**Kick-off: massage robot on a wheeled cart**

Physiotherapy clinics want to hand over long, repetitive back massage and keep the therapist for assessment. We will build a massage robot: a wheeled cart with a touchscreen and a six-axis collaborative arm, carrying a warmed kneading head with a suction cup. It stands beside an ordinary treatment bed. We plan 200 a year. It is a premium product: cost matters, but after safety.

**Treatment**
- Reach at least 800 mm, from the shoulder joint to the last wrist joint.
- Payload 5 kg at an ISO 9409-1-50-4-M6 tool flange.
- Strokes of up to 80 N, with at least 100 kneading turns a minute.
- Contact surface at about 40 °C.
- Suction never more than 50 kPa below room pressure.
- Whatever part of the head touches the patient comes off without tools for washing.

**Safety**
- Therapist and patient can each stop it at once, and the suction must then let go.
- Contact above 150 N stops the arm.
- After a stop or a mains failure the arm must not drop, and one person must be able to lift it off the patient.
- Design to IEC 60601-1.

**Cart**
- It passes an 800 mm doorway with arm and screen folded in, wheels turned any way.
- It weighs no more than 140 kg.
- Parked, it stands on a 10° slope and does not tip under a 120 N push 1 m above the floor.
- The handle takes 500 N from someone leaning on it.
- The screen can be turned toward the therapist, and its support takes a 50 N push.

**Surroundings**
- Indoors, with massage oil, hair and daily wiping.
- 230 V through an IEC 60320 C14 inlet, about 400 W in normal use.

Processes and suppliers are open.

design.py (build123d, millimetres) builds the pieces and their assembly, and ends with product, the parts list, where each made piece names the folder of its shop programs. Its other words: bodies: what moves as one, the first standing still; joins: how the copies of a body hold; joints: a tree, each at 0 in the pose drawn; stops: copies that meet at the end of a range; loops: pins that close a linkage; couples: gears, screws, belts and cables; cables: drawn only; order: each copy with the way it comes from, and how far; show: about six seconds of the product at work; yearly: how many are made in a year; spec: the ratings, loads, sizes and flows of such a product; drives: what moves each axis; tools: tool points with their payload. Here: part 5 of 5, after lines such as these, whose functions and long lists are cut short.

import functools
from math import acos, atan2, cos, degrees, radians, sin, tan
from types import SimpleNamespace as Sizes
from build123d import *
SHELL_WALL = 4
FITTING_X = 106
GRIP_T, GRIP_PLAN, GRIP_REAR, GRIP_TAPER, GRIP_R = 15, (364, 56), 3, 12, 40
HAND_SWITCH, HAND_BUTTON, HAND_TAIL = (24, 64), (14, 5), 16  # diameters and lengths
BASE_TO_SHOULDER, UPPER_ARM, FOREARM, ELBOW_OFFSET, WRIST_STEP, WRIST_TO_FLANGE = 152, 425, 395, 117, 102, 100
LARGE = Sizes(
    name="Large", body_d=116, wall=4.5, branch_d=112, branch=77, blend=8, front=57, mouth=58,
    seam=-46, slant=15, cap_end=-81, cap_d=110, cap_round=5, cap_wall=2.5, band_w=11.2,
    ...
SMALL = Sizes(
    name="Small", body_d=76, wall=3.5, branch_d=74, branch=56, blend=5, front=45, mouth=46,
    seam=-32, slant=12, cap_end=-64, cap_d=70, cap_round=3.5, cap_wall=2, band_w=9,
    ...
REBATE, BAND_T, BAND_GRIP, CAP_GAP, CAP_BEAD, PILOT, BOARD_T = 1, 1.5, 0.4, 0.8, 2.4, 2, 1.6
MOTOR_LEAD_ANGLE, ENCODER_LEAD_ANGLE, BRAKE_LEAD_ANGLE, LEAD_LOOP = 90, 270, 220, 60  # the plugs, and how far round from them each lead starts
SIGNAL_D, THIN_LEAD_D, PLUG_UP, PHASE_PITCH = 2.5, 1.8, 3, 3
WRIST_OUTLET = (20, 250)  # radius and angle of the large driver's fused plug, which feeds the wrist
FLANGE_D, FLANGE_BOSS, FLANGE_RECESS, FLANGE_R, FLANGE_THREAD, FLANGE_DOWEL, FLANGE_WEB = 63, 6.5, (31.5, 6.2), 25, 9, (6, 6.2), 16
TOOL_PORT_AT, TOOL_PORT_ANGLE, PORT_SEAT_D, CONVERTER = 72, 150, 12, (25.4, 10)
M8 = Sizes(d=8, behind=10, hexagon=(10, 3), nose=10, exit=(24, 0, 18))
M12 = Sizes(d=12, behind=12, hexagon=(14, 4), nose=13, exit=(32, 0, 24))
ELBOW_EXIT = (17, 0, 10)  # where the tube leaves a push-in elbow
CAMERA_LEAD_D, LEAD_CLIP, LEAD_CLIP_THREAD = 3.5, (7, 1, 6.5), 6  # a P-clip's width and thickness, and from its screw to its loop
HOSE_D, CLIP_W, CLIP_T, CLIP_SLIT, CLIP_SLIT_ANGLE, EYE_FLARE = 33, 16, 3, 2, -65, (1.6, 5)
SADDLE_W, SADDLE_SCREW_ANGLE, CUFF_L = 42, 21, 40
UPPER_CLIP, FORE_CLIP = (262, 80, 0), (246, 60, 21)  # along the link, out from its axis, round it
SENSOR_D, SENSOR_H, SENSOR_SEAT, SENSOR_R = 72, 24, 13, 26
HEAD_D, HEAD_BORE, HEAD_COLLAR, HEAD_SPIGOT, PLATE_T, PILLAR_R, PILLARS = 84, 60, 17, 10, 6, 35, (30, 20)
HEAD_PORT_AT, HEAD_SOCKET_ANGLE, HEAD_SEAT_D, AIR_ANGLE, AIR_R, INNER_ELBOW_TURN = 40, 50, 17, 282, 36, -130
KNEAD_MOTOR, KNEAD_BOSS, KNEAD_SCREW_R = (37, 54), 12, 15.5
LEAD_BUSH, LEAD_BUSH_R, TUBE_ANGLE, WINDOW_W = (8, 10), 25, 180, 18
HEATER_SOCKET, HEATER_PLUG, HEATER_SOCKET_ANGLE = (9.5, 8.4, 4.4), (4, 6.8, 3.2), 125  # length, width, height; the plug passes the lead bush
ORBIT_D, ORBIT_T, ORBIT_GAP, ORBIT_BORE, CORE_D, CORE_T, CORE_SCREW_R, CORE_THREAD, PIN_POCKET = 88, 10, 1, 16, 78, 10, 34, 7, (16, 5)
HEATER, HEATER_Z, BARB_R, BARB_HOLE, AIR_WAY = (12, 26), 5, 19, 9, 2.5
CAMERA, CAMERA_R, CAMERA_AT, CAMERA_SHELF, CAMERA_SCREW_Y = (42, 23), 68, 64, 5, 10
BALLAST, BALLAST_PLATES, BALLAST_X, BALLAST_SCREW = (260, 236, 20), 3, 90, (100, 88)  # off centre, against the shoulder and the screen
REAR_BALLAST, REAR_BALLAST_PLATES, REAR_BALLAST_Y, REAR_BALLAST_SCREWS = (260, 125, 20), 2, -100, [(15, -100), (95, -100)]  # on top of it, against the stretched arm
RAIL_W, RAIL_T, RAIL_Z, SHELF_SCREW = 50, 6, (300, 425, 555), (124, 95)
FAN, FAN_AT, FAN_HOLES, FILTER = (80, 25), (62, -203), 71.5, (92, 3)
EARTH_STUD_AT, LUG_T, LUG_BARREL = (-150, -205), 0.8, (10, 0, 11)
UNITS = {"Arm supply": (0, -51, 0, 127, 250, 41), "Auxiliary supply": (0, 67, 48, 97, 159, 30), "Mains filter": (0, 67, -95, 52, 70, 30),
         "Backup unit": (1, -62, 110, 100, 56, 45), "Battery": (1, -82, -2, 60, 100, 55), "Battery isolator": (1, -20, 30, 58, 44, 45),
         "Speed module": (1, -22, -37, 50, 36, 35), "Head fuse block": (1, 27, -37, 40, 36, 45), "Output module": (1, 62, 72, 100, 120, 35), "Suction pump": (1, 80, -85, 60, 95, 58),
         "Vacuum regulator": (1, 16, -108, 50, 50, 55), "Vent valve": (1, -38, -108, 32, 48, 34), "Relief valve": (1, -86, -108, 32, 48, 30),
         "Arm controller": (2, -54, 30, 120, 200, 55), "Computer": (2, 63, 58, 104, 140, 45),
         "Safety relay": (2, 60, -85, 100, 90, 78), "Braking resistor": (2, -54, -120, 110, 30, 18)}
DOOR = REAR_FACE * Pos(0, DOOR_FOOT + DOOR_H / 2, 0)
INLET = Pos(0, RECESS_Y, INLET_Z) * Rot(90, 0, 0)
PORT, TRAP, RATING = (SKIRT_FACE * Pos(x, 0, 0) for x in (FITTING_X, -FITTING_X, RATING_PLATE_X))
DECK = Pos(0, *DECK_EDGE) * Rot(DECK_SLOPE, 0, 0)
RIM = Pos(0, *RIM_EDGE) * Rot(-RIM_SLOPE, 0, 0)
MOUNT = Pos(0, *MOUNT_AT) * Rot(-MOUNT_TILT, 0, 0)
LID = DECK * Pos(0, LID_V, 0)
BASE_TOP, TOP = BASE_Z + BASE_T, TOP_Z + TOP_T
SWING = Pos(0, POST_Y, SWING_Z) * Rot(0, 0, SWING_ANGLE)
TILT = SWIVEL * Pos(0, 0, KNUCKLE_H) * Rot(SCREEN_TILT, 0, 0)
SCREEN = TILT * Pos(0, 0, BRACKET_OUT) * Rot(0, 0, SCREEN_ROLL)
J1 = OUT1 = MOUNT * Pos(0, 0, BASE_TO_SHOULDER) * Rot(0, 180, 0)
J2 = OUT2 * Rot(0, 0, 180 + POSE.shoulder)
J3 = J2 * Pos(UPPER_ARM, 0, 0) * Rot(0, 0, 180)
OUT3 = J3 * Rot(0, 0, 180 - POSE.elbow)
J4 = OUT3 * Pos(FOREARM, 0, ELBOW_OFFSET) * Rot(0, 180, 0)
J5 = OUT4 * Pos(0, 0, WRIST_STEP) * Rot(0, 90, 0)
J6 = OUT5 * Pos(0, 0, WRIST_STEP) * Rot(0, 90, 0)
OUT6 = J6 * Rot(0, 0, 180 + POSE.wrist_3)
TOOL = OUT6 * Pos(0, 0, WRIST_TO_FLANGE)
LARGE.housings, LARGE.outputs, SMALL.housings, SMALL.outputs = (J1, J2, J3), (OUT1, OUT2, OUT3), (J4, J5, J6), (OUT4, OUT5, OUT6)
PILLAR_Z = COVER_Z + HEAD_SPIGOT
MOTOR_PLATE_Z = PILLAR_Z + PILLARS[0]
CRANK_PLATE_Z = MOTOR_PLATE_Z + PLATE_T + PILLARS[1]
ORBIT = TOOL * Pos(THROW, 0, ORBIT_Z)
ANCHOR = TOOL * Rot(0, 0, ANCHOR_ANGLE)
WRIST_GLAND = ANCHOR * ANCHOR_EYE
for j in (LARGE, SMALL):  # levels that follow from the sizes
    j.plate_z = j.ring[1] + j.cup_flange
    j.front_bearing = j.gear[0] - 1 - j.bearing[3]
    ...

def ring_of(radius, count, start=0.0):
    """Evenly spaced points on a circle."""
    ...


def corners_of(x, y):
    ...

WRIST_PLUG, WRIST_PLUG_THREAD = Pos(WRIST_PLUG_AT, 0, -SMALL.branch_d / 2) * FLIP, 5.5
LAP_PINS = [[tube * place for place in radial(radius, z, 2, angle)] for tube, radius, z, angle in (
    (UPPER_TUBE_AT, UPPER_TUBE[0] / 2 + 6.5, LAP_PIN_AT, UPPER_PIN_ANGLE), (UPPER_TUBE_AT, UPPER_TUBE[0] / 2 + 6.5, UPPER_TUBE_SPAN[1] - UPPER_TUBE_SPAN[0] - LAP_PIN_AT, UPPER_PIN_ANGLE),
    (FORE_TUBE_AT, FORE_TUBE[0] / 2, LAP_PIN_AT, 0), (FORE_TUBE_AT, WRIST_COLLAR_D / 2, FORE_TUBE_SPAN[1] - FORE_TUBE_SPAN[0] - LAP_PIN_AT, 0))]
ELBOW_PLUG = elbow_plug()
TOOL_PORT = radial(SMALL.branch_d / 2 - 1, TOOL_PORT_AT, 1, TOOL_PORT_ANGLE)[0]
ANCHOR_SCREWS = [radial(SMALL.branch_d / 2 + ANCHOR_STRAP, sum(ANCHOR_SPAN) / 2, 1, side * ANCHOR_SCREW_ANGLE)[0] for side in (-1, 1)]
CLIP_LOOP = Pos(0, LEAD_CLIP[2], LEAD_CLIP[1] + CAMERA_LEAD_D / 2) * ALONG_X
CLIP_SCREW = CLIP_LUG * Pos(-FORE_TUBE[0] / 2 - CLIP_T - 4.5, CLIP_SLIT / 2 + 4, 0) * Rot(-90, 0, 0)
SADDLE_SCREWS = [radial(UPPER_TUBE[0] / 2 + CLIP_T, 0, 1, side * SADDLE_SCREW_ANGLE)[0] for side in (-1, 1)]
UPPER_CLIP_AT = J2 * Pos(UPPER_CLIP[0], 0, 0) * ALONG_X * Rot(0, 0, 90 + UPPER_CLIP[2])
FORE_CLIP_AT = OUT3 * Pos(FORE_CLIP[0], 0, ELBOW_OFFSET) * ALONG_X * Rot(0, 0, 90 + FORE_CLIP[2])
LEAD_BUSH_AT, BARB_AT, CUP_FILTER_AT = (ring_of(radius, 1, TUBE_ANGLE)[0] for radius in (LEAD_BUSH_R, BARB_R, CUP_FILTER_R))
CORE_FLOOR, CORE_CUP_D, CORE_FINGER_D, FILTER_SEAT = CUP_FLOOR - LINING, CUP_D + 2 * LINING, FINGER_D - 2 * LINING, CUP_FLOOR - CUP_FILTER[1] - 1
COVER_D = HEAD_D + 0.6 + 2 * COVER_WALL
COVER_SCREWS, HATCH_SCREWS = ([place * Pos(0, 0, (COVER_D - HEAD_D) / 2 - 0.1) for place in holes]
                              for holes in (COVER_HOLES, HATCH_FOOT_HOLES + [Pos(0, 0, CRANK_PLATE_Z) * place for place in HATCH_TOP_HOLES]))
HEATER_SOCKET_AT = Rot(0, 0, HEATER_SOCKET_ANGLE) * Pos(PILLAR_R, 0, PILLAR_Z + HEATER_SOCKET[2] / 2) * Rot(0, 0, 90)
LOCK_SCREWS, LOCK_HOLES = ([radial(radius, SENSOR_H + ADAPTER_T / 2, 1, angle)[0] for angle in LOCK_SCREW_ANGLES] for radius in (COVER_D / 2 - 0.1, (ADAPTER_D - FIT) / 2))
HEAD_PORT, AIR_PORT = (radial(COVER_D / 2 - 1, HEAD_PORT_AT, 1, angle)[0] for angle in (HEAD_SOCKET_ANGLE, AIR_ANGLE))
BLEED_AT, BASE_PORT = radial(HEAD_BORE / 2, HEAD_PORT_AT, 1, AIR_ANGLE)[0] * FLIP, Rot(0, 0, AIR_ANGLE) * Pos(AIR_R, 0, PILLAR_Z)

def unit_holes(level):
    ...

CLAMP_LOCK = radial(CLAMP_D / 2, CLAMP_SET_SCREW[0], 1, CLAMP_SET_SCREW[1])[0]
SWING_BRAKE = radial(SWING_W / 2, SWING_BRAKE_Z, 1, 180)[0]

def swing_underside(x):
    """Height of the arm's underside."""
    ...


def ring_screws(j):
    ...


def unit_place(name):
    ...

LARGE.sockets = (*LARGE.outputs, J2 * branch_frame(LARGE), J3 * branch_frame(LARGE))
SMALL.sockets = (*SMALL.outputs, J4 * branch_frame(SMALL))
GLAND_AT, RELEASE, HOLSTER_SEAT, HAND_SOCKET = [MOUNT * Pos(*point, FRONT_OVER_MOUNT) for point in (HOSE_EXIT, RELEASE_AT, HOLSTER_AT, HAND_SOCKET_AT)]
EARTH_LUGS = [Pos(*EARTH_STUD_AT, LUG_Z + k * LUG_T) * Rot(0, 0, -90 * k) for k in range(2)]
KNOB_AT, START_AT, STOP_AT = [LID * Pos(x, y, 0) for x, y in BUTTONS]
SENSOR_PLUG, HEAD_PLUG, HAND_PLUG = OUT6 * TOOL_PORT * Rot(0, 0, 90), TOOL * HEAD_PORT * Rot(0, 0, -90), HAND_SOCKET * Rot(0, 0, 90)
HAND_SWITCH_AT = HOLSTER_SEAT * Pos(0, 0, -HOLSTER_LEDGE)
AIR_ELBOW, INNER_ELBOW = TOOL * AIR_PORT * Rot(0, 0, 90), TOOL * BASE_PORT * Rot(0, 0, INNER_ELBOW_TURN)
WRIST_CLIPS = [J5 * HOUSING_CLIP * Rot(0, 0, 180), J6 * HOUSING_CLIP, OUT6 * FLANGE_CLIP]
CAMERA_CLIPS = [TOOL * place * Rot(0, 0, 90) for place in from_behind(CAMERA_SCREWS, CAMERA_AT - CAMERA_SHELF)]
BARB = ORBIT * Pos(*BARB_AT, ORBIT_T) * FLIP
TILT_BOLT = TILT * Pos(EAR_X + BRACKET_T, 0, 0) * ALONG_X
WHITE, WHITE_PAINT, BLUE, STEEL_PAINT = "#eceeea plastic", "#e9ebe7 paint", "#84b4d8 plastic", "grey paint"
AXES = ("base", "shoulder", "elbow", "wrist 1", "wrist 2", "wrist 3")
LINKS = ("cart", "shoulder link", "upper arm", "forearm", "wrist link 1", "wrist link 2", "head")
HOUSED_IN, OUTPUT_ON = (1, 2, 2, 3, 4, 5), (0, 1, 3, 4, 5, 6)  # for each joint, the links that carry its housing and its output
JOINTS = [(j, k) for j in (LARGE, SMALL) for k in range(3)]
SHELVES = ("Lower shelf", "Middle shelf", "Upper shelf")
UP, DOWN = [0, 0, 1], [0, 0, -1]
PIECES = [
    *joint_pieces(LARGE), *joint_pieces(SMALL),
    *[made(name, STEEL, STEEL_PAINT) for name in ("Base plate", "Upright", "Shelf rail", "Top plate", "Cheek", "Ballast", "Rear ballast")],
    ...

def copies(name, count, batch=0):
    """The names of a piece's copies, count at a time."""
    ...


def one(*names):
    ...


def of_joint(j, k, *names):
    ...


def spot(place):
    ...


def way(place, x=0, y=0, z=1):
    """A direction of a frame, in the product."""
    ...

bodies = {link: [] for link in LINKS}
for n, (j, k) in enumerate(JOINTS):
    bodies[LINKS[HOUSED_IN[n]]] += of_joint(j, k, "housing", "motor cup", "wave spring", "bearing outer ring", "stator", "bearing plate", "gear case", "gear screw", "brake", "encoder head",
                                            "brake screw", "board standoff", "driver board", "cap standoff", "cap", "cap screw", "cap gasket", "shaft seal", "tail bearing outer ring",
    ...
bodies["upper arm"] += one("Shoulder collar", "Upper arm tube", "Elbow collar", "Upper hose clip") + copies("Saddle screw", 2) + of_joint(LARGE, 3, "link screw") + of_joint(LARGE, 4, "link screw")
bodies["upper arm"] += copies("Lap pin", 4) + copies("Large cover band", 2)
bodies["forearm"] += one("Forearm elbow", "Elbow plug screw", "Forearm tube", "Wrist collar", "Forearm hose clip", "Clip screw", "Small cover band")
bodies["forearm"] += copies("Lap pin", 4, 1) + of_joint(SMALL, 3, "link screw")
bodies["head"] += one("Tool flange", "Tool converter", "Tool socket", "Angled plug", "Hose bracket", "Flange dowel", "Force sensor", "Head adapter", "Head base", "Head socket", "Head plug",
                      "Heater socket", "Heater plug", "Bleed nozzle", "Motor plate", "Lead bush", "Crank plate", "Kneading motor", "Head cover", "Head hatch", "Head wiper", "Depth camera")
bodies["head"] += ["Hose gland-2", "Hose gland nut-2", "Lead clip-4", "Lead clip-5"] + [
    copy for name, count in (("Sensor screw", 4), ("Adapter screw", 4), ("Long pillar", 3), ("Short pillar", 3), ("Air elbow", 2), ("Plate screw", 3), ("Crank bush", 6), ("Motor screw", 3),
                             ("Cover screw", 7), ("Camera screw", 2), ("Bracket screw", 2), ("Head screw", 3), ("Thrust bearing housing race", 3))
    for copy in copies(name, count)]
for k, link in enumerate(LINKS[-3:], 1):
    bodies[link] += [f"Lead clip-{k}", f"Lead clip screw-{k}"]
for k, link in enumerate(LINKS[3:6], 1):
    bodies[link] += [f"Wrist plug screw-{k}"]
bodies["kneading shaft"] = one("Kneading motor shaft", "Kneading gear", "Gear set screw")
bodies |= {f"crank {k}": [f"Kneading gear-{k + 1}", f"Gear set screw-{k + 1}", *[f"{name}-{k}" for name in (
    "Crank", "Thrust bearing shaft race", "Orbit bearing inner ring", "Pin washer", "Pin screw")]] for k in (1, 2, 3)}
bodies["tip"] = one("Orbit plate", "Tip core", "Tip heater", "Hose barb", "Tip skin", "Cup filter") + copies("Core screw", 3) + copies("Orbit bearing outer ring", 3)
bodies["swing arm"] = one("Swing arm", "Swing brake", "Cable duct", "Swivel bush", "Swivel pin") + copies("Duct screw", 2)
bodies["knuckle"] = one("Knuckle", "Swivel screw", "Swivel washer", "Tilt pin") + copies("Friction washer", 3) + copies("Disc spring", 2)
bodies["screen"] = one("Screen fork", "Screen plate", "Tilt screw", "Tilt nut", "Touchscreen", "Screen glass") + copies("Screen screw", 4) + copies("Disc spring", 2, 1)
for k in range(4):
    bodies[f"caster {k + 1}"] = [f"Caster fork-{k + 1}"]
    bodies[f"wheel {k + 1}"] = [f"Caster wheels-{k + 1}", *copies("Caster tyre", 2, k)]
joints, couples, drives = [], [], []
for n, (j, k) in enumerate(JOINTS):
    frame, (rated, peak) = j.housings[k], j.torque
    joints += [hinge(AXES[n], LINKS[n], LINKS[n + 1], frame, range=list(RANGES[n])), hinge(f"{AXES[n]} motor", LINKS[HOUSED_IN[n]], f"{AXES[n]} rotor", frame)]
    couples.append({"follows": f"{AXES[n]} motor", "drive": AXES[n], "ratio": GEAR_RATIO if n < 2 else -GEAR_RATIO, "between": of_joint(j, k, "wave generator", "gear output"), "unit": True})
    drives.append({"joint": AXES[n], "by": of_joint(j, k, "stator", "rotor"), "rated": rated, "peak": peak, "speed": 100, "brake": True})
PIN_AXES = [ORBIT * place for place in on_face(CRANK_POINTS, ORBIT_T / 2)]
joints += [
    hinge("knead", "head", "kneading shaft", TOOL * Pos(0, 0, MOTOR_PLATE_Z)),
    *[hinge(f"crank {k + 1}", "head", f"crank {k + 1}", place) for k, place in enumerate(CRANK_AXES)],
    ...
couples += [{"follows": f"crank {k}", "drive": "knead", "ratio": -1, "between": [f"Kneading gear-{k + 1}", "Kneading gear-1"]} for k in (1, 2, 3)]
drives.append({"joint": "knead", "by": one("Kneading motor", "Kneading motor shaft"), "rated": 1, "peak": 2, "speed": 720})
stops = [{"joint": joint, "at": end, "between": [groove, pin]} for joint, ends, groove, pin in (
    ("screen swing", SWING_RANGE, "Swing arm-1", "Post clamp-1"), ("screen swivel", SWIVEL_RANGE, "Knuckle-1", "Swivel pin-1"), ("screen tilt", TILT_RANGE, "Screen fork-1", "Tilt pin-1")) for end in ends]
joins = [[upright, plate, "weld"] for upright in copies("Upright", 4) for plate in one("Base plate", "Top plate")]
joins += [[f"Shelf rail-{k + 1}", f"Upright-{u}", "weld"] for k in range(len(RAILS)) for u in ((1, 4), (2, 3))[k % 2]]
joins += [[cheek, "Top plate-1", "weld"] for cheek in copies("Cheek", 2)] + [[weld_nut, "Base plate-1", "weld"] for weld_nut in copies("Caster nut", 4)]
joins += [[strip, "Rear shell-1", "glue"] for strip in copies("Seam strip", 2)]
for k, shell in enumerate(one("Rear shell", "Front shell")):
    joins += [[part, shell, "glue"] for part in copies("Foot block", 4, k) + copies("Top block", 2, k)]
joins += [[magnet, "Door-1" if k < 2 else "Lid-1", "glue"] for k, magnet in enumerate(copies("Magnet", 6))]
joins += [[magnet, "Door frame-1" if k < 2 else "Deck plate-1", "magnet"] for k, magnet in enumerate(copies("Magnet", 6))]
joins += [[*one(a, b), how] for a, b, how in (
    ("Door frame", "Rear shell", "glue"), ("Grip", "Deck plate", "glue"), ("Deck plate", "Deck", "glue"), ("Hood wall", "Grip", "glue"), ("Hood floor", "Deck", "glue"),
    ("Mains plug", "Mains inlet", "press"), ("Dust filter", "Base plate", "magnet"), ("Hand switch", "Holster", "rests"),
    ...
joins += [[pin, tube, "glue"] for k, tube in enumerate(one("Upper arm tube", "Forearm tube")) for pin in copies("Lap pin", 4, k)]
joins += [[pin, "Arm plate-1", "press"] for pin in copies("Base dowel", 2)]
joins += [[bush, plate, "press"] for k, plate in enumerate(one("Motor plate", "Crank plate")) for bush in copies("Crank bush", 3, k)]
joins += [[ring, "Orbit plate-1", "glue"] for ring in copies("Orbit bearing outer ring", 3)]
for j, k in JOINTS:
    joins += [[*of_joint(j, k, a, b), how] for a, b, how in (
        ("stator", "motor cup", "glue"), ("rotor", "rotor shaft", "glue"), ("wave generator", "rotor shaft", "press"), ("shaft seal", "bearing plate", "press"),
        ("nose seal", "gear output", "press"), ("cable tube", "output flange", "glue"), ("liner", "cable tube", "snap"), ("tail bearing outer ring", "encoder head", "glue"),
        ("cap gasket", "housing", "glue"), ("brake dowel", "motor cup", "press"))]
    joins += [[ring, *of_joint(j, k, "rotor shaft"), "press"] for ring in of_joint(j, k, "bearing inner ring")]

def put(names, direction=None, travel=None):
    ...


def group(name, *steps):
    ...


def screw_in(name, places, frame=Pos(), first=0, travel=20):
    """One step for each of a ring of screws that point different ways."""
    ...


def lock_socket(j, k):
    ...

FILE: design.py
def joint_steps(n):
    """A joint is built on the bench: the drive from the front, pressed against a post under the shaft's open end, then brake, encoders and board from the back.
    Its zero is stored with the flange's odd screw hole on a gauge pin."""
    j, k = JOINTS[n]
    front, back, far = way(j.housings[k]), way(j.housings[k], z=-1), j.mouth - j.cap_end
    part = lambda *names: of_joint(j, k, *names)
    rear_bearing, front_bearing = zip(part("bearing outer ring"), part("bearing inner ring"))
    return [
        group(f"{AXES[n]} plate", put(part("bearing plate")), put(part("shaft seal"), back, 15)),
        group(f"{AXES[n]} shaft", put(part("rotor shaft")), put(list(front_bearing), front, far / 2), {"put": part("shaft retaining ring"), "in_place": "wound"},
              put(f"@{AXES[n]} plate", front, far / 2), {"put": part("bore retaining ring"), "in_place": "wound"}, put(part("rotor"), back, far / 2), put(list(rear_bearing), back, far / 2)),
        group(f"{AXES[n]} flange", put(part("output flange")), put(part("cable tube"), back, 15), put(part("liner"), front, far)),
        group(f"{AXES[n]} gear", put(part("gear case", "gear output")), put(part("nose seal"), back, far / 2)),
        group(f"{AXES[n]} encoder", put(part("encoder head")), put(part("tail bearing outer ring", "tail bearing inner ring"), back, 10)),
        group(f"{AXES[n]} joint", put(part("housing")), put(part("motor cup"), front, far), put(part("wave spring"), front, far), put(part("stator"), front, far),
              put(f"@{AXES[n]} shaft", front, far), put(part("wave generator"), front, far), put(f"@{AXES[n]} gear", front, far),
              put(part("gear screw"), front, far), put(f"@{AXES[n]} flange", front, far), put(part("output screw"), front, far / 2),
              *[put(part(*names), back, far / 2) for names in (("brake dowel",), ("brake", "brake disc"), ("motor encoder ring",), ("output encoder ring",))],
              put(part("ring screw"), way(j.housings[k] * ring_screws(j)[0]), 25), put(f"@{AXES[n]} encoder", back, far / 2),
              *[put(part(name), back, far / 2) for name in ("brake screw", "board standoff", "driver board", "cap standoff", "cap gasket")])]


def close_joint(n):
    """The band is a closed ring that waits on its link and is rolled over the screws last"""
    j, k = JOINTS[n]
    back = way(j.housings[k], z=-1)
    return [{"put": of_joint(j, k, "band"), "in_place": "opened"}, put(of_joint(j, k, "cap"), back, 45), put(of_joint(j, k, "cap screw"), back, 15)]


def unit_steps(level):
    first = sum(len(unit_holes(below)) for below in range(level))
    names = [name for name, unit in UNITS.items() if unit[0] == level]
    screws = [f"Unit screw-{first + k + 1}" for k in range(len(unit_holes(level)))]
    return [put(one(*names), UP, 30), put(screws, UP, 15)]


def panel_steps(frame, names, nut_name):
    return [put(one(*names), way(frame), 45), put(one(nut_name), way(frame, z=-1), 35)]


REAR, TIP_WAY, WRIST_WAY, OUT_OF_MOUNT = [0, -1, 0], way(TOOL), way(TOOL, z=-1), way(MOUNT)
order = [
    # frame, casters and electrics
    put("Base plate-1"), put(copies("Upright", 4) + copies("Caster nut", 4), UP, 20), put(copies("Shelf rail", 6)[::2], [1, 0, 0], 60), put(copies("Shelf rail", 6)[1::2], [-1, 0, 0], 60),
    put("Top plate-1", UP, 20), put(copies("Cheek", 2), UP, 20),
    *[put([f"Caster stem-{k + 1}", f"Caster fork-{k + 1}", f"Caster wheels-{k + 1}", *copies("Caster tyre", 2, k)], DOWN, 30) for k in range(4)],
    *[put(plate, [1, 0, 0], 330) for plate in copies("Ballast", BALLAST_PLATES)], put(copies("Ballast screw", 4), UP, 72),
    *[{"put": [plate], "path": [[0, 0, 10], [0, -330, 0]]} for plate in copies("Rear ballast", REAR_BALLAST_PLATES)], put(copies("Rear ballast screw", 2), UP, 112),
    put("Fan-1", UP, 30), put(copies("Fan screw", 2), UP, 40), put("Dust filter-1", DOWN, 20), put("Earth stud-1", DOWN, 25),
    *[put(name, UP, 20) for name in ("Earth washer-1", "Earth nut-1", *copies("Earth lug", 2), "Earth nut-2")],
    *[step for k, name in enumerate(SHELVES) for step in (
        group(name.lower(), put(f"{name}-1"), *unit_steps(k)), {"put": [f"@{name.lower()}"], "path": [[0, 0, 8], [0, -340, 0]]},
        *[{"put": [screw], "path": [[0, 0, 15], [x, 0, 0]]} for screw, (x, _) in zip(copies("Shelf screw", 4, k), corners_of(*SHELF_SCREW))])],
    put("Arm plate-1", OUT_OF_MOUNT, 20), put(copies("Arm plate screw", 4), OUT_OF_MOUNT, 35), put(copies("Base dowel", 2), OUT_OF_MOUNT, 20),
    put("Post foot-1", UP, 20), put(copies("Post foot screw", 3), UP, 20), put("Post-1", UP, 60), put(copies("Post set screw", 2), REAR, 10),
    # shells and deck; the blocks float 2 mm each way on their screws, and are pushed out into the adhesive and tightened once the shells stand true
    put(copies("Foot block", 8) + copies("Top block", 4), UP, 20), put(copies("Block washer", 8), DOWN, 10), put(copies("Foot block screw", 8), DOWN, 140),
    put(copies("Block washer", 4, 2), UP, 10), put(copies("Top block screw", 4), UP, 35),
    group("rear shell", put("Rear shell-1"), put(copies("Seam strip", 2), [0, 1, 0], 20), put("Door frame-1", way(DOOR, z=-1), 20), put(one("Mains inlet", "Mains switch"), REAR, 70),
          put(copies("Inlet screw", 2), REAR, 20), put(copies("Inlet nut", 2), way(INLET, z=-1), 35), *panel_steps(PORT, ["Service port"], "Port nut"), *panel_steps(TRAP, ["Water trap"], "Trap nut"),
          put("Rating plate-1", way(RATING), 10)),
    put("@rear shell", REAR, 320), put("Front shell-1", [0, 1, 0], 320),
    group("deck", put("Deck-1"), put("Deck plate-1", way(RIM, z=-1), 220), put("Grip-1", way(RIM, z=-1), 60), put("Hood wall-1", way(DECK, z=-1), 80),
          *panel_steps(GLAND_AT, ["Hose gland"], "Hose gland nut"), *panel_steps(RELEASE, ["Release button"], "Release button nut"),
          *panel_steps(HOLSTER_SEAT, ["Holster", "Hand switch"], "Holster nut"), *panel_steps(HAND_SOCKET, ["Hand switch socket"], "Hand switch socket nut"),
          put("Hood floor-1", way(RIM, z=-1), 20)),
    put("@deck", UP, 380), put(copies("Deck screw", 4), way(LID), 15),
    group("lid", put("Lid-1"), put(copies("Magnet", 6)[2:], way(LID, z=-1), 10), *panel_steps(STOP_AT, ["Stop button", "Stop button head"], "Stop button nut"),
          *panel_steps(START_AT, ["Start button"], "Start button nut"), *panel_steps(KNOB_AT, ["Suction control", "Suction knob"], "Suction control nut")),
    {"put": ["@lid"], "path": [[6 * v for v in way(LID)], [0, 0, 220]]},
    # arm, from the base out
    put("Arm base-1", OUT_OF_MOUNT, 45), put(copies("Base screw", 4), OUT_OF_MOUNT, 45),
    *joint_steps(0), *joint_steps(1), group("shoulder", put("@base joint"), put("@shoulder joint", way(J2, z=-1), 25), *lock_socket(LARGE, 1)),
    put("@shoulder", OUT_OF_MOUNT, 25), *lock_socket(LARGE, 0),
    group("upper arm", put("Shoulder collar-1"), put("Upper arm tube-1", way(J2, 1, 0, 0), 30), put("Elbow collar-1", way(J2, 1, 0, 0), 30),
          *screw_in("Lap pin", LAP_PINS[0] + LAP_PINS[1]), put("Upper hose clip-1", way(UPPER_CLIP_AT, 1, 0, 0), 15), *screw_in("Saddle screw", SADDLE_SCREWS, UPPER_CLIP_AT, travel=12)),
    put("@upper arm", way(J2, 1, 0, 0), 20), *lock_socket(LARGE, 3),
    *joint_steps(2), put("@elbow joint", way(J2, 1, 0, 0), 20), *lock_socket(LARGE, 4),
    group("forearm", put("Forearm elbow-1"), put("Forearm tube-1", way(OUT3, 1, 0, 0), 30), put("Forearm hose clip-1", way(OUT3, 1, 0, 0), 60),
          put("Wrist collar-1", way(OUT3, 1, 0, 0), 30), *screw_in("Lap pin", LAP_PINS[2] + LAP_PINS[3], first=4), put("Clip screw-1", way(FORE_CLIP_AT * CLIP_SCREW), 16)),
    put("@forearm", way(J3), 25), *lock_socket(LARGE, 2),
    *joint_steps(3), put("@wrist 1 joint", way(OUT3, 1, 0, 0), 20), *lock_socket(SMALL, 3),
    *joint_steps(4), *joint_steps(5), group("wrist", put("@wrist 2 joint"), put("@wrist 3 joint", way(J5), 20), *lock_socket(SMALL, 1)),
    put("@wrist", way(J4), 20), *lock_socket(SMALL, 0),
    group("tool flange", put("Tool flange-1"), put("Tool converter-1", WRIST_WAY, 45), put("Tool socket-1", way(OUT6 * TOOL_PORT), 15)),
    put("@tool flange", TIP_WAY, 20), *lock_socket(SMALL, 2),
    *[step for n in range(6) for step in close_joint(n)], {"put": copies("Large cover band", 2) + one("Small cover band"), "in_place": "opened"},
    put("Elbow plug screw-1", way(OUT3 * ELBOW_PLUG), 10), *screw_in("Wrist plug screw", [frame * WRIST_PLUG for frame in SMALL.housings], travel=8),
    # kneading head, built on the bench
    group("motor plate", put("Motor plate-1"), put(copies("Crank bush", 3) + one("Lead bush"), TIP_WAY, 12), put(one("Kneading motor", "Kneading motor shaft"), WRIST_WAY, 30),
          put(copies("Motor screw", 3), TIP_WAY, 15), put("Kneading gear-1", TIP_WAY, 25), put("Gear set screw-1", way(TOOL, 1, 0, 0), 8)),
    group("crank plate", put("Crank plate-1"), put(copies("Crank bush", 3, 1), WRIST_WAY, 12), put(copies("Thrust bearing housing race", 3) + copies("Thrust bearing shaft race", 3), TIP_WAY, 10),
          put(copies("Crank", 3), TIP_WAY, 40), put(copies("Kneading gear", 4)[1:], WRIST_WAY, 30), put(copies("Gear set screw", 4)[1:], way(TOOL, 1, 0, 0), 8)),
    group("head cover", put("Head cover-1"), put(one("Head wiper", "Depth camera"), TIP_WAY, 10), put(["Lead clip-4", "Lead clip-5"], WRIST_WAY, 10), put(copies("Camera screw", 2), WRIST_WAY, 14)),
    group("tip core", put("Tip core-1"), put(one("Tip heater", "Hose barb"), WRIST_WAY, 35)),
    group("head", put("Head base-1"), put("Bleed nozzle-1", way(TOOL * BLEED_AT), 10), put("Air elbow-1", way(AIR_ELBOW), 10), put("Head socket-1", way(HEAD_PLUG), 15),
          put("Air elbow-2", TIP_WAY, 10), put(one("Heater socket", "Heater plug"), TIP_WAY, 10),
          put(copies("Long pillar", 3), TIP_WAY, 15), put("@motor plate", TIP_WAY, 60), put(copies("Short pillar", 3), TIP_WAY, 15),
          put("@crank plate", TIP_WAY, 35), put(copies("Plate screw", 3), TIP_WAY, 20), put("@head cover", TIP_WAY, 100), *screw_in("Cover screw", COVER_SCREWS, TOOL, travel=12),
          put("Orbit plate-1", TIP_WAY, 15), *[put([f"Orbit bearing inner ring-{k}", f"Orbit bearing outer ring-{k}"], TIP_WAY, 10) for k in (1, 2, 3)],
          put(copies("Pin washer", 3), TIP_WAY, 10), put(copies("Pin screw", 3), TIP_WAY, 10), put("@tip core", TIP_WAY, 15), put(copies("Core screw", 3), TIP_WAY, 20),
          # the heater's plug and then the tube are drawn through the lead bush and plugged in before the hatch is shut
          put("Head hatch-1", way(TOOL, -1, 0, 0), 40), *screw_in("Cover screw", HATCH_SCREWS, TOOL, len(COVER_SCREWS), 12), put("Tip skin-1", TIP_WAY, 55), put("Cup filter-1", TIP_WAY, 30)),
    put("Flange dowel-1", TIP_WAY, 15), put("Force sensor-1", TIP_WAY, 15), put(copies("Sensor screw", 4), TIP_WAY, 35), put("Head adapter-1", TIP_WAY, 10),
    put(copies("Adapter screw", 4), TIP_WAY, 20), put("Hose bracket-1", way(ANCHOR, 1, 0, 0), 30), *screw_in("Bracket screw", ANCHOR_SCREWS, ANCHOR, travel=14),
    put("Hose gland-2", way(WRIST_GLAND), 20), put("Hose gland nut-2", way(WRIST_GLAND, z=-1), 15), put("@head", TIP_WAY, 30), *screw_in("Head screw", LOCK_SCREWS, TOOL),
    put("Angled plug-1", way(SENSOR_PLUG), 12), put("Head plug-1", way(HEAD_PLUG), 12), *screw_in("Lead clip", WRIST_CLIPS, travel=10), *screw_in("Lead clip screw", WRIST_CLIPS, travel=10),
    # screen, door and cord
    put("Post clamp-1", UP, 115), put(copies("Clamp screw", 2), way(SWING, 0, 1, 0), 25), put("Clamp set screw-1", way(SWING * CLAMP_LOCK), 12),
    group("swing arm", put("Swing arm-1"), put("Cable duct-1", DOWN, 15), put(copies("Duct screw", 2), DOWN, 20), put("Swivel bush-1", UP, 15), put("Swivel pin-1", UP, 20),
          put("Knuckle-1", UP, 20), *[put(name, DOWN, 10) for name in ("Friction washer-1", "Swivel washer-1", *copies("Disc spring", 2))], put("Swivel screw-1", DOWN, 30)),
    put("@swing arm", UP, 85), put("Swing brake-1", way(SWING * SWING_BRAKE), 10), put("Post plug-1", UP, 15),
    group("screen bracket", put("Screen plate-1"), put("Screen fork-1", way(TILT, z=-1), 10)),
    group("screen", put(one("Touchscreen", "Screen glass")), put("@screen bracket", way(TILT, z=-1), 10), put(copies("Screen screw", 4), way(TILT, z=-1), 12)),
    put("@screen", way(TILT), 45), put(["Friction washer-2", "Friction washer-3"], way(TILT, 0, 1, 0), 25), put("Tilt screw-1", way(TILT_BOLT), 50),
    *[put(name, way(TILT_BOLT, z=-1), 15) for name in (*copies("Disc spring", 2, 1), "Tilt nut-1")], put("Tilt pin-1", way(TILT_BOLT), 40),
    group("door", put("Door-1"), put(copies("Magnet", 2), way(DOOR, z=-1), 10)), put("@door", way(DOOR), 15), put(copies("Door screw", 2), way(DOOR), 12),
    put("Hand switch plug-1", OUT_OF_MOUNT, 12), put("Mains plug-1", REAR, 25)]


# ---------------------------------------------------------------- cables
def via(body, frame, *points):
    return [(body, (frame * Pos(*point)).position) for point in points]


def cable(d, finish, through):
    return {"d": d, "finish": finish, "through": [[body, [round(v, 2) for v in point], [round(v, 4) for v in heading.normalized()]] for body, point, heading in through]}


def laid(d, finish, corners):
    """Straight runs with bends of a little over three diameters."""
    legs = [b - a for (_, a), (_, b) in zip(corners, corners[1:])]
    cuts = [0, *[3.2 * d * tan(radians(a.get_angle(b) / 2)) for a, b in zip(legs, legs[1:])], 0]
    through = []
    for k, leg in enumerate(legs):
        share = min(1, 0.98 * leg.length / (cuts[k] + cuts[k + 1] or 1))
        through += [(corners[k][0], corners[k][1] + leg.normalized() * cuts[k] * share, leg), (corners[k + 1][0], corners[k + 1][1] - leg.normalized() * cuts[k + 1] * share, leg)]
    return cable(d, finish, [stop for k, stop in enumerate(through) if k in (0, len(through) - 1) or (stop[1] - through[k - 1][1]).length > 1])


def hanging(d, finish, points):
    """A smooth curve through the points; at each it leans toward the shorter leg."""
    legs = [(b - a).normalized() / (b - a).length for (_, a), (_, b) in zip(points, points[1:])]
    return cable(d, finish, [(body, point, before + after) for (body, point), before, after in zip(points, legs[:1] + legs, legs + legs[-1:])])


def joined(first, second):
    return {**first, "through": first["through"][:-1] + second["through"]}


def in_hose(d, finish, in_cart, across, beyond, length=None):
    """From the cart through the gland and along so many of the hose's points, beside the others, and on through the points beyond."""
    beside = [(body, point + Vector(across, 0, 0)) for body, point in HOSE[1:length or -3]]
    return joined(laid(d, finish, in_cart + back_of(GLAND_AT, 0, 55, across)), hanging(d, finish, via("cart", GLAND_AT, (across, 0, 0)) + beside + beyond))


def round_axis(body, frame, *points):
    """Points given as radius, angle and z."""
    return via(body, frame, *[(*ring_of(radius, 1, angle)[0], z) for radius, angle, z in points])


def into(frame, mouth, straight):
    """The last run into the side of an angled plug or elbow on the head."""
    return via("head", frame * Pos(*mouth), (straight, 0, 0), (0, 0, 0))


def heater_leads(side, finish):
    """From the head's socket round the motor to the heater's socket; from its plug through the bush, between the gears and into the middle of the orbit plate."""
    plug, lane = TOOL * HEATER_SOCKET_AT * Pos(0, side), TOOL * Rot(0, 0, TUBE_ANGLE) * Pos(-side, 0)
    feed = (via("head", TOOL * HEAD_PORT, (-2, 2 - side, -M12.behind), (-2, 2 - side, -M12.behind - 2)) + round_axis("head", TOOL, (24 - side, 62, HEAD_PORT_AT + 8), (26 - side, 78, PILLAR_Z))
            + via("head", plug, (-HEATER_SOCKET[0] - 2, 0, 0), (-HEATER_SOCKET[0], 0, 0)))
    down = via("head", lane, *[(LEAD_BUSH_R, -2.2, MOTOR_PLATE_Z + z) for z in (-12, -2, 9)], (21, -4.5, CRANK_PLATE_Z - 4), (8, -4, CRANK_PLATE_Z + PLATE_T - side))
    tail = via("head", plug, (1, 0, 0), (3, 0, 0)) + down + via("tip", ORBIT, (side, 0, 0), (side, 0, ORBIT_T + HEATER_Z))
    return [hanging(THIN_LEAD_D, finish, points) for points in (feed, tail)]


def through_clip(body, clip, sense):
    """The lead runs straight through a P-clip's loop, along its X or against it."""
    return via(body, clip * CLIP_LOOP, *[(0, 0, sense * side * LEAD_CLIP[0] / 2) for side in (-1, 1)])


def bus_lane(j, wire):
    """The signal cable (wire -1), the black wire (0) and the red one (1) lie side by side: the side of its plug, its place in that plug, and its place in the row."""
    return (-1, 0, -(j.bus_d + SIGNAL_D) / 2) if wire < 0 else (1, (wire - 0.5) * j.bus_pitch, wire * (j.bus_d + SIGNAL_D) / 2)


def through_tube(n, wire, across, to_wrist=False):
    """From a driver's inner plug out through the hollow shaft, in a row along the direction across."""
    j, k = JOINTS[n]
    frame, level, (side, pin, lane) = j.housings[k], j.board_z - BOARD_T - PLUG_UP, bus_lane(SMALL if to_wrist else j, wire)
    radius, angle = WRIST_OUTLET if to_wrist and side > 0 else (j.tube_plugs[0], 180 - side * j.tube_plugs[1])
    middle = via(LINKS[HOUSED_IN[n]], frame, (0, 0, level)) + via(LINKS[OUTPUT_ON[n]], frame, (0, 0, j.flange_web - 10))
    return via(LINKS[HOUSED_IN[n]], frame * Rot(0, 0, angle), (radius, pin, level)) + [(body, point + Vector(across) * lane) for body, point in middle]


def through_branch(n, wire):
    """From a driver's outer plug past the motor cup and under the ring into the branch."""
    j, k = JOINTS[n]
    side, pin, lane = bus_lane(j, wire)
    level, y, gap = j.board_z - BOARD_T - PLUG_UP, side * j.branch_plugs[1] + pin, (j.cup_d + j.body_d) / 4 - j.wall / 2 - 0.8
    return via(LINKS[HOUSED_IN[n]], j.housings[k], (j.branch_plugs[0], y, level), (gap, y, level), (gap, y, j.ring[0] - 17), (j.branch - j.socket - 2.5, lane, 0))


def terminal(name, slot):
    """A place on a unit's terminal strip; the slots count from its middle."""
    return (unit_place(name) * Pos(slot * TERMINAL_PITCH, 9 - UNITS[name][4] / 2, UNITS[name][5] + 8)).position


def to_riser(name, slot, lane):
    """From a terminal up, and back to the wiring space behind the shelves."""
    start = terminal(name, slot)
    level = WIRE_LEVELS[UNITS[name][0]] + lane
    return via("cart", Pos(), tuple(start), (start.X, start.Y, level), (start.X, RISER_Y - lane, level))


def between(first, first_slot, second, second_slot, lane=0):
    out, back = to_riser(first, first_slot, lane), to_riser(second, second_slot, lane)[::-1]
    return out[:2] + back[1:] if UNITS[first][0] == UNITS[second][0] else out + back


def from_inside(name, slot, lane, *points):
    """From a terminal up to the wiring level of its shelf, and on through the points."""
    return to_riser(name, slot, lane)[:2] + via("cart", Pos(), *points)


def back_of(frame, behind, straight=25, x=0, y=0):
    """The last run into the back of something that sits in a panel."""
    return via("cart", frame, (x, y, -behind - straight), (x, y, -behind))

def bus(wire, finish):
    """One of the three leads that run from the controller through every joint, from driver to driver."""
    lane = 3 * wire
    y_of = lambda frame: way(frame, 0, 1, 0)
    rise = from_inside("Arm controller", 4 + wire, 0, (lane, -20, WIRE_LEVELS[2]), (lane, -20, TOP + 5)) + via("cart", MOUNT, (lane, 0, -70))
    bend = via("forearm", OUT3, (0, lane, ELBOW_OFFSET - 30), (30, lane, ELBOW_OFFSET))
    last = bus_lane(SMALL, wire)[2]
    end = via("head", OUT6, (last, 0, TOOL_PORT_AT - 2)) + via("head", OUT6 * TOOL_PORT, (1, 1.4, -10)) if wire < 0 else via("head", UNDER_CONVERTER, (last, 0, 0))
    runs = [(LARGE, rise + through_tube(0, wire, (1, 0, 0))[::-1]),
            (LARGE, through_branch(0, wire) + through_tube(1, wire, y_of(J1))[::-1]),
            (LARGE, through_branch(1, wire) + through_branch(2, wire)[::-1]),
            (SMALL, through_tube(2, wire, y_of(OUT3), to_wrist=True) + bend + through_branch(3, wire)[::-1]),
            (SMALL, through_tube(3, wire, y_of(J5)) + through_branch(4, wire)[::-1]),
            (SMALL, through_tube(4, wire, y_of(J6)) + through_branch(5, wire)[::-1]),
            (SMALL, through_tube(5, wire, way(OUT6, 1, 0, 0)) + end)]
    return [laid(SIGNAL_D if wire < 0 else j.bus_d, finish, corners) for j, corners in runs]


def joint_leads(n):
    """Motor, brake and encoders plug into the underside of their driver while it is held clear of the housing; the spare length then lies round the brake."""
    j, k = JOINTS[n]
    run = lambda angle, *points, aside=0: via(LINKS[HOUSED_IN[n]], j.housings[k] * Rot(0, 0, angle), *[(r, aside, z) for r, z in points])
    wide, turn = j.rim_plugs + 4, j.cup_back[0] - 8
    looped = lambda plug, loop, radius, z: run(plug + loop, (radius, z), (wide, z)) + run(plug + loop / 2, (wide, z)) + run(plug, (j.rim_plugs, z), (j.rim_plugs, j.board_z))
    phases = [run(MOTOR_LEAD_ANGLE + LEAD_LOOP, (j.lead_hole[1] + x, j.stator[2]), (j.lead_hole[1] + x, turn - pin * j.motor_lead_d), aside=y)
              + run(MOTOR_LEAD_ANGLE + LEAD_LOOP / 2, (wide - 2, turn - 1 - pin * j.motor_lead_d))
              + run(MOTOR_LEAD_ANGLE, (j.rim_plugs, turn - 2 - pin * j.motor_lead_d), (j.rim_plugs, j.board_z), aside=PHASE_PITCH * pin)
              for pin, (x, y) in enumerate(ring_of(0.6 * j.motor_lead_d, 3, -120), -1)]
    return [*[laid(j.motor_lead_d, "orange rubber", corners) for corners in phases],
            laid(THIN_LEAD_D, "blue rubber", looped(BRAKE_LEAD_ANGLE, LEAD_LOOP, j.brake[0] / 2, j.cup_back[0] - 6)),
            laid(THIN_LEAD_D, "black rubber", looped(ENCODER_LEAD_ANGLE, -LEAD_LOOP, j.encoder[0] / 2, j.brake_z - 2))]


def screen_lead(side, slot, loop):
    """From the computer out of the post's hole, through the spiral wrap and the duct, and in a loop to the screen."""
    rise = via("cart", Pos(), tuple(terminal("Computer", slot)), (terminal("Computer", slot).X, -3, WIRE_LEVELS[2] - 10), (20, -45, TOP), (0, -100, 900))
    wrapped = [(body, point + Vector(2.3 * side, 0, 0)) for body, point in WRAP]
    ducted = via("swing arm", SWING, *[(x, 8 * side, swing_underside(x) - 3.8) for x in (52, 65, 80, 105, 135, 165, 195, 222)], (240, 22 + 6 * side, 14), (262, 58, 6 + 3 * side))
    return hanging(4 + side / 2, "black rubber", rise + wrapped + ducted + via("screen", SCREEN, *loop))


TERMINAL_PITCH, RISER_Y, WIRE_LEVELS = 8, -166, (380, 520, 668)
UNDER_DECK = 884
LEAD_COUPLER = ((60, -107, -17), (37, -124, -15))  # the ends of the moulded plug in the screen's power lead
WRAP = via("cart", DECK, (0, 196, -30), (-1, 204, 0), (-14, 222, 15), (-45, 231, 10), (-75, 226, 8), (-102, 196, 9), (-97, 156, 13), (-72, 140, 26)) + via(
    "swing arm", SWING, (61, 20, -40), (47, 19, -14), (42, 8, 1))
HOSE = (via("cart", GLAND_AT, (0, 0, 2), (0, 0, 34)) + via("cart", Pos(), (109, 138, 1016), (88, 165, 1064)) + via("shoulder link", Pos(), (32, 157, 1095), (-23, 118, 1092))
        + via("upper arm", J2, (156, 72, 68), (192, 86, 25)) + via("upper arm", UPPER_CLIP_AT, (UPPER_CLIP[1], 0, -CLIP_W), (UPPER_CLIP[1], 0, CLIP_W))
        + via("upper arm", J2, (349, 104, -5), (429, 135, 4), (478, 138, 22), (510, 117, 50), (515, 66, 82))
        + via("forearm", OUT3, (-63, 36, 104), (-5, 64, 113), (75, 58, 116), (150, 56, 122)) + via("forearm", FORE_CLIP_AT, (FORE_CLIP[1], 0, -CUFF_L / 2 - 6), (FORE_CLIP[1], 0, CUFF_L / 2 + 6))
        + via("forearm", FORE_CLIP_AT, (FORE_CLIP[1], 0, CUFF_L / 2 + 8)) + via("forearm", Pos(), (-45, 396, 1270), (-50, 397, 1272)) + via("head", TOOL, (154, -33, -185), (195, -78, -130))
        + via("head", WRIST_GLAND, (0, 0, 31), (0, 0, 28), (0, 0, 2)))
UNDER_CONVERTER = TOOL * Pos(0, 0, -FLANGE_WEB - CONVERTER[1])
# Each free length of the camera's lead crosses one joint, with slack for a quarter turn each way from the working pose.
WRIST_LEAD = (via("forearm", FORE_CLIP_AT, (FORE_CLIP[1] - 3, -14, CUFF_L / 2 + 6), (34, -31, 46), (4, -45, 58), (-28, -35, 64)) + via("forearm", Pos(), (-34, 266, 1126), (-23, 300, 1096))
              + via("wrist link 1", J5, (60, 21, -57), (20, 46, -56), (-26, 39, -46), (-42, 12, -20)) + through_clip("wrist link 1", WRIST_CLIPS[0], 1)
              + via("wrist link 1", J5, (-52, 2, 45)) + via("wrist link 2", J6, (5, 58, -22), (-32, 38, -36), (-45, 6, -26)) + through_clip("wrist link 2", WRIST_CLIPS[1], -1)
              + via("wrist link 2", J6, (-55, 2, 28), (-70, -3, 40)) + via("head", TOOL, (43, 58, -49)) + through_clip("head", WRIST_CLIPS[2], -1)
              + via("head", TOOL, (28, 48, 13), (38, 45, 19), (49, 33, 49)) + through_clip("head", CAMERA_CLIPS[1], 1) + through_clip("head", CAMERA_CLIPS[0], 1)
              + via("head", TOOL * Pos(CAMERA_R, -CAMERA[0] / 2, CAMERA_AT), (-6, -4, -8), (-5, -12.5, -4.5), (-3, -16, 4), (-1, -12.5, 12.5), (0, -4, 16), (0, 0, 16)))
COIL = via("cart", Pos(0, 268), (70, 0, 700), (60, 0, 630), (50, 0, 560), (96, 0, 510), (142, 0, 560), (130, 0, 630), (114, 0, 700))

# Supply rails
#   230 V 6.3 A   cord, inlet with fuse and two-pole switch, filter, then both supplies; earth from the inlet to the stud on the frame, and on to the filter
#   48 V 15 A     arm supply, backup unit with its 15 A fuse, the safety relay's two contactors, arm controller (with the braking resistor),
#                 red and black AWG 14 ETFE wires to the three large drivers
#   48 V 6.3 A    from the fuse on the elbow's driver, red and black AWG 20 ETFE wires to the three wrist drivers and the tool converter
#   24 V 1 A      tool converter, current-limited, to the tool socket
#   24 V 2 A      backup unit to the safety relay, the controller's logic and, through the mains switch's auxiliary contact, the battery isolator's coil
#   48 V battery  its own 15 A fuse, both poles through the isolator, to the backup unit. Switching off drops the isolator: every rail is dead and the brakes close,
#                 and it closes again only on mains. If the mains fails with the switch on, the backup unit's contact trips the safety relay like the stop button;
#                 the arm then stands braked, and the battery serves only the release button until the timer drops the isolator after five minutes
#   24 V 6.5 A    auxiliary supply to the computer, and from it to screen, fan and knob; through the safety relay's instant output to the output module,
#                 which switches pump, vent valve, kneading motor and heater, and feeds the vacuum regulator and the speed module
#   24 V 2 A, 1 A the head's fuse block, for the kneading motor (1.75 A at its peak) and the heater (0.42 A), each on its own pair of the 2 A plug
# Loads
#   joint motors       three phases from the bridge of their own driver, orange wires: 15 A peak in the large joints, 6 A in the small
#   joint brakes       the driver's low-side switch at half duty, blue lead; they close when the bus drops
#   joint encoders     the driver's encoder plug, black lead
#   drivers            CAN and torque enable from the arm controller, grey bus cable; its CAN pair goes on to the tool socket
#   force sensor       the tool socket; the controller compares it with the joints' currents, and stops the arm if either shows more than 120 N
#   stop button and patient's hand switch   both channels to the safety relay: the head stops and the cup lets go at once; the motors brake the arm
#                      and take the pressure off, and half a second later the 48 V is cut; the start button resets it.
#                      The hand switch plugs into a socket on the deck; unplugged, it stops the arm as well
#   safety inputs      the yellow cable's four pairs bring the relay's instant stop and enabling contacts, two channels each, to the arm controller
#   release button     while it is held after a stop, the relay restores the bus, from the battery if need be; the brakes open and the motors carry
#                      only the arm's weight, so that one hand lifts it away
#   kneading motor     switched by the output module; the speed module sets its driver's rate and counts its encoder, and the computer switches it off if it stalls.
#                      The grey cable in the hose has eight cores of AWG 22 from the fuse block: the motor's pair, rate, count, the heater's pair and the thermistor's
#   heater, thermistor the output module, by that cable and the small plug behind the head's hatch; the thermistor's pair runs with the heater's leads
#   camera             the computer's port, by the black lead that leaves the hose at the forearm; it is clipped to both wrist links, to the tool flange and under the camera
#   suction            from the cup through its filter, by the head's base with its bleed nozzle, the clear tube in the hose, water trap, relief valve, vent valve and regulator to the pump;
#                      the knob sets the regulator, and the relief valve opens at 40 kPa, 55 N on the cup
cables = [
    hanging(7, "black rubber", via("cart", INLET, (0, -13, 56), (0, -15, 66)) + via("cart", Pos(), (1, -350, 180), (3, -345, 130), (10, -325, 52), (44, -306, 4), (160, -318, 4), (226, -332, 4),
                                                                                    (245, -372, 4), (240, -430, 4))),
    *[laid(2.8, finish, back_of(INLET, 28, 35, 6 * side, 12)[::-1] + to_riser("Mains filter", -2 + (side > 0), 3 + 3 * side)[::-1]) for side, finish in ((-1, "brown rubber"), (1, "blue rubber"))],
    laid(2.8, "#9bc53d rubber", back_of(INLET, 28, 25, 0, -14)[::-1] + via("cart", EARTH_LUGS[0] * Pos(*LUG_BARREL), (0, 0, 44), (0, 0, 0))),
    laid(2.8, "#9bc53d rubber", via("cart", EARTH_LUGS[1] * Pos(*LUG_BARREL), (0, 0, 0), (0, 0, 200)) + to_riser("Mains filter", 0, 12)[::-1]),
    laid(6, "white rubber", between("Mains filter", 1, "Arm supply", 6, 18)), laid(6, "white rubber", between("Mains filter", 2, "Auxiliary supply", 4, 0)),
    *[laid(3.6, finish, corners) for k, finish in enumerate(("red rubber", "black rubber")) for corners in (
        between("Arm supply", k - 6, "Backup unit", k - 5, 10 + 5 * k), between("Backup unit", k + 4, "Safety relay", k - 5, 10 + 5 * k),
        between("Safety relay", k - 3, "Arm controller", 1 + k, 12 + 5 * k),
        between("Battery", k + 1, "Battery isolator", k - 3), between("Battery isolator", k - 1, "Backup unit", k))],
    laid(4, "grey rubber", back_of(INLET, 28, 45)[::-1] + to_riser("Battery isolator", 3, 24)[::-1]),
    laid(5, "grey rubber", between("Arm controller", -6, "Braking resistor", -2)), laid(4, "yellow rubber", between("Safety relay", -5.5, "Arm controller", 6, 4)),
    *[laid(4, "grey rubber", between(*ends)) for ends in (
        ("Auxiliary supply", -4, "Computer", -5, 25), ("Auxiliary supply", -3, "Safety relay", 0, 30), ("Backup unit", -2, "Arm controller", -4, 15), ("Backup unit", 2, "Safety relay", -1, 20),
        ("Safety relay", 5, "Output module", 4, 6), ("Output module", 0, "Suction pump", 2, 10), ("Output module", -2, "Vacuum regulator", 0, 10), ("Output module", -4, "Vent valve", 0, 6),
        ("Backup unit", 3, "Battery isolator", 2, 5), ("Output module", -5, "Speed module", 1), ("Output module", 2, "Head fuse block", 1), ("Speed module", 2, "Head fuse block", -1, 16))],
    laid(5, "blue rubber", between("Computer", -4, "Arm controller", -2, 38)), laid(4, "blue rubber", between("Computer", 5, "Output module", 5, 0)),
    laid(3, "black rubber", to_riser("Computer", 4, 4) + via("cart", Pos(*FAN_AT, BASE_TOP + FAN[1]), (FAN[0] / 2 - 3, 24, 40), (FAN[0] / 2 - 3, 24, 0))),
    laid(4, "black rubber", to_riser("Computer", 3, 8) + back_of(PORT, 22, 60)),
    *[laid(4, "grey rubber", from_inside(name, slot, 26, (x, -55, WIRE_LEVELS[2] + 26), (x, -55, UNDER_DECK), (x, -185, UNDER_DECK)) + back_of(frame, behind, 20))
      for name, slot, x, frame, behind in (("Safety relay", 2, 110, STOP_AT, 34), ("Safety relay", 1, 30, START_AT, 30), ("Computer", -3, -110, KNOB_AT, 24))],
    *[laid(4, "grey rubber", from_inside("Safety relay", slot, 20, (132, y, WIRE_LEVELS[2] + 20), (132, y, TOP + 20)) + back_of(frame, behind, 50 - behind))
      for slot, y, frame, behind in ((3, 45, RELEASE, 30), (4, 62, HAND_SOCKET, M12.behind))],
    hanging(4, "grey rubber", via("cart", HAND_PLUG * Pos(*M12.exit), (0, 0, 0), (10, 0, 0), (72, 0, -9)) + COIL
            + via("cart", HAND_SWITCH_AT * Pos(0, 0, HAND_SWITCH[1] + HAND_TAIL), (0, 120, -28), (0, 44, 16), (0, 18, 21), (0, 5, 15), (0, 0, 3), (0, 0, 0))), hanging(16, "grey rubber", COIL),
    *[laid(4, "clear", between(*ends)) for ends in (("Suction pump", -2, "Vacuum regulator", 2), ("Vacuum regulator", -2, "Vent valve", 1), ("Vent valve", -1, "Relief valve", 1))],
    laid(4, "clear", to_riser("Relief valve", -1, 5) + back_of(TRAP, 16, 65, -4)),
    in_hose(4, "clear", back_of(TRAP, 16, 45, 4)[::-1] + via("cart", Pos(), (-FITTING_X + 4, -212, 420), (104, -190, WIRE_LEVELS[2] + 36), (104, 20, WIRE_LEVELS[2] + 36)), -7,
            via("head", WRIST_GLAND, (-6, -3, 29), (-6, -3, 2), (-6, -4, -14)) + into(AIR_ELBOW, ELBOW_EXIT, 2)),
    in_hose(5.5, "grey rubber", to_riser("Head fuse block", 0, 18) + via("cart", Pos(), (112, -190, WIRE_LEVELS[2] + 44), (112, 20, WIRE_LEVELS[2] + 44)), 0,
            via("head", WRIST_GLAND, (0, 2, 29), (0, 2, 2), (0, 3, -10)) + into(HEAD_PLUG, M12.exit, 2)),
    in_hose(CAMERA_LEAD_D, "black rubber", from_inside("Computer", 2, 0, (122, 28, WIRE_LEVELS[2] + 30)), 7, WRIST_LEAD, -9),
    screen_lead(1, -1, [*LEAD_COUPLER, (-10, -137, -4), (-49, -126, 0), (-66, -102, 4), (-68, -75, 5)]),
    screen_lead(-1, 0, [(44, -104, -19), (30, -124, -6), (10, -124, 0), (-2, -105, 4), (-2, -75, 5)]),
    hanging(14, "black plastic", via("screen", SCREEN, *LEAD_COUPLER)), hanging(12, WHITE, WRAP), hanging(HOSE_D, "#4d5054 rubber", HOSE),
    *bus(1, "red rubber"), *bus(0, "black rubber"), *bus(-1, "grey rubber"), *[lead for n in range(6) for lead in joint_leads(n)],
    *[laid(1.2, finish, via("head", UNDER_CONVERTER, (x, 8, 0), (x, 8, -6), (x, 16, -6)) + via("head", OUT6 * TOOL_PORT, (0, -x, -10))) for x, finish in ((1, "red rubber"), (2.4, "black rubber"))],
    laid(4, "black rubber", round_axis("head", TOOL, (SENSOR_D / 2, TOOL_PORT_ANGLE + 38, 8), (70, TOOL_PORT_ANGLE + 38, 8)) + into(SENSOR_PLUG, M8.exit, 19)),
    laid(3, "black rubber", via("head", TOOL * HEAD_PORT, (1, -2, -M12.behind), (0, 0, KNEAD_MOTOR[0] / 2 - COVER_D / 2))),
    hanging(4, "clear", into(INNER_ELBOW, ELBOW_EXIT, 2)[::-1] + round_axis("head", TOOL, (28, 218, PILLAR_Z + 9), (26, 190, PILLAR_Z + 18))
            + via("head", TOOL * Pos(*LEAD_BUSH_AT, MOTOR_PLATE_Z), (0, -1.5, -2), (0, -1.5, 8)) + via("tip", BARB, (0, 0, 16), (0, 0, 10))),
    *heater_leads(1, "red rubber"), *heater_leads(-1, "black rubber")]

SHOW = [((-5, -25, 41, 95, -8, 3), 0, 1.2), ((-44, -53, 34, 70, -38, -15), 0, 1), ((-3, -32, 26, 73, -6, 2), 720, 1.1), ((46, -28, 28, 92, 32, 30), 1440, 1.1),
        ((-3, -32, 26, 73, -6, 2), 2160, 1.1), ((0, 0, 0, 0, 0, 0), 2160, 1.2)]

product = {
    "name": "Massage robot with cobot arm on a wheeled cart",
    "yearly": 200,
    "pieces": {name: words for piece in PIECES for name, words in piece.items()},
    "bodies": bodies, "joins": joins, "joints": joints, "stops": stops, "couples": couples, "drives": drives,
    "loops": [{"between": ["tip", f"crank {k + 1}"], "at": spot(PIN_AXES[k]), "axis": TIP_WAY} for k in (1, 2)],
    "tools": [{"on": "Tool flange-1", "at": spot(TOOL), "payload_kg": 5}],  # the arm's rating, of which the head takes 2 kg
    "cables": cables, "order": order,
    "show": [{"move": {**dict(zip(AXES, angles)), "knead": knead}, "seconds": seconds} for angles, knead, seconds in SHOW],
    # The mass is an estimate: a 20 kg arm and its head on a ballasted cart. The watts are the usual draw; the supplies give 900 at most.
    # The air is drawn in behind the cup's filter, 0.4 bar under the room's pressure
    "spec": {"grams": 138000, "volts": 230, "watts": 400, "hot": {"Tip heater-1": 43}, "mates": [["Tool flange-1", "PCD 50"]],
             "loads": [{"on": "Tip core-1", "newtons": 80, "way": WRIST_WAY}, {"on": "Deck plate-1", "newtons": 500, "way": DOWN, "at": spot(DECK * Pos(0, 2 * GRIP_REAR, -SHELL_WALL))}],
             "flows": [{"of": "air", "bar": 0.4, "in": spot(ORBIT * Pos(*CUP_FILTER_AT, ORBIT_T + FILTER_SEAT - 1)), "out": spot(BARB * Pos(0, 0, 9)), "bore": 1.8}]},
}
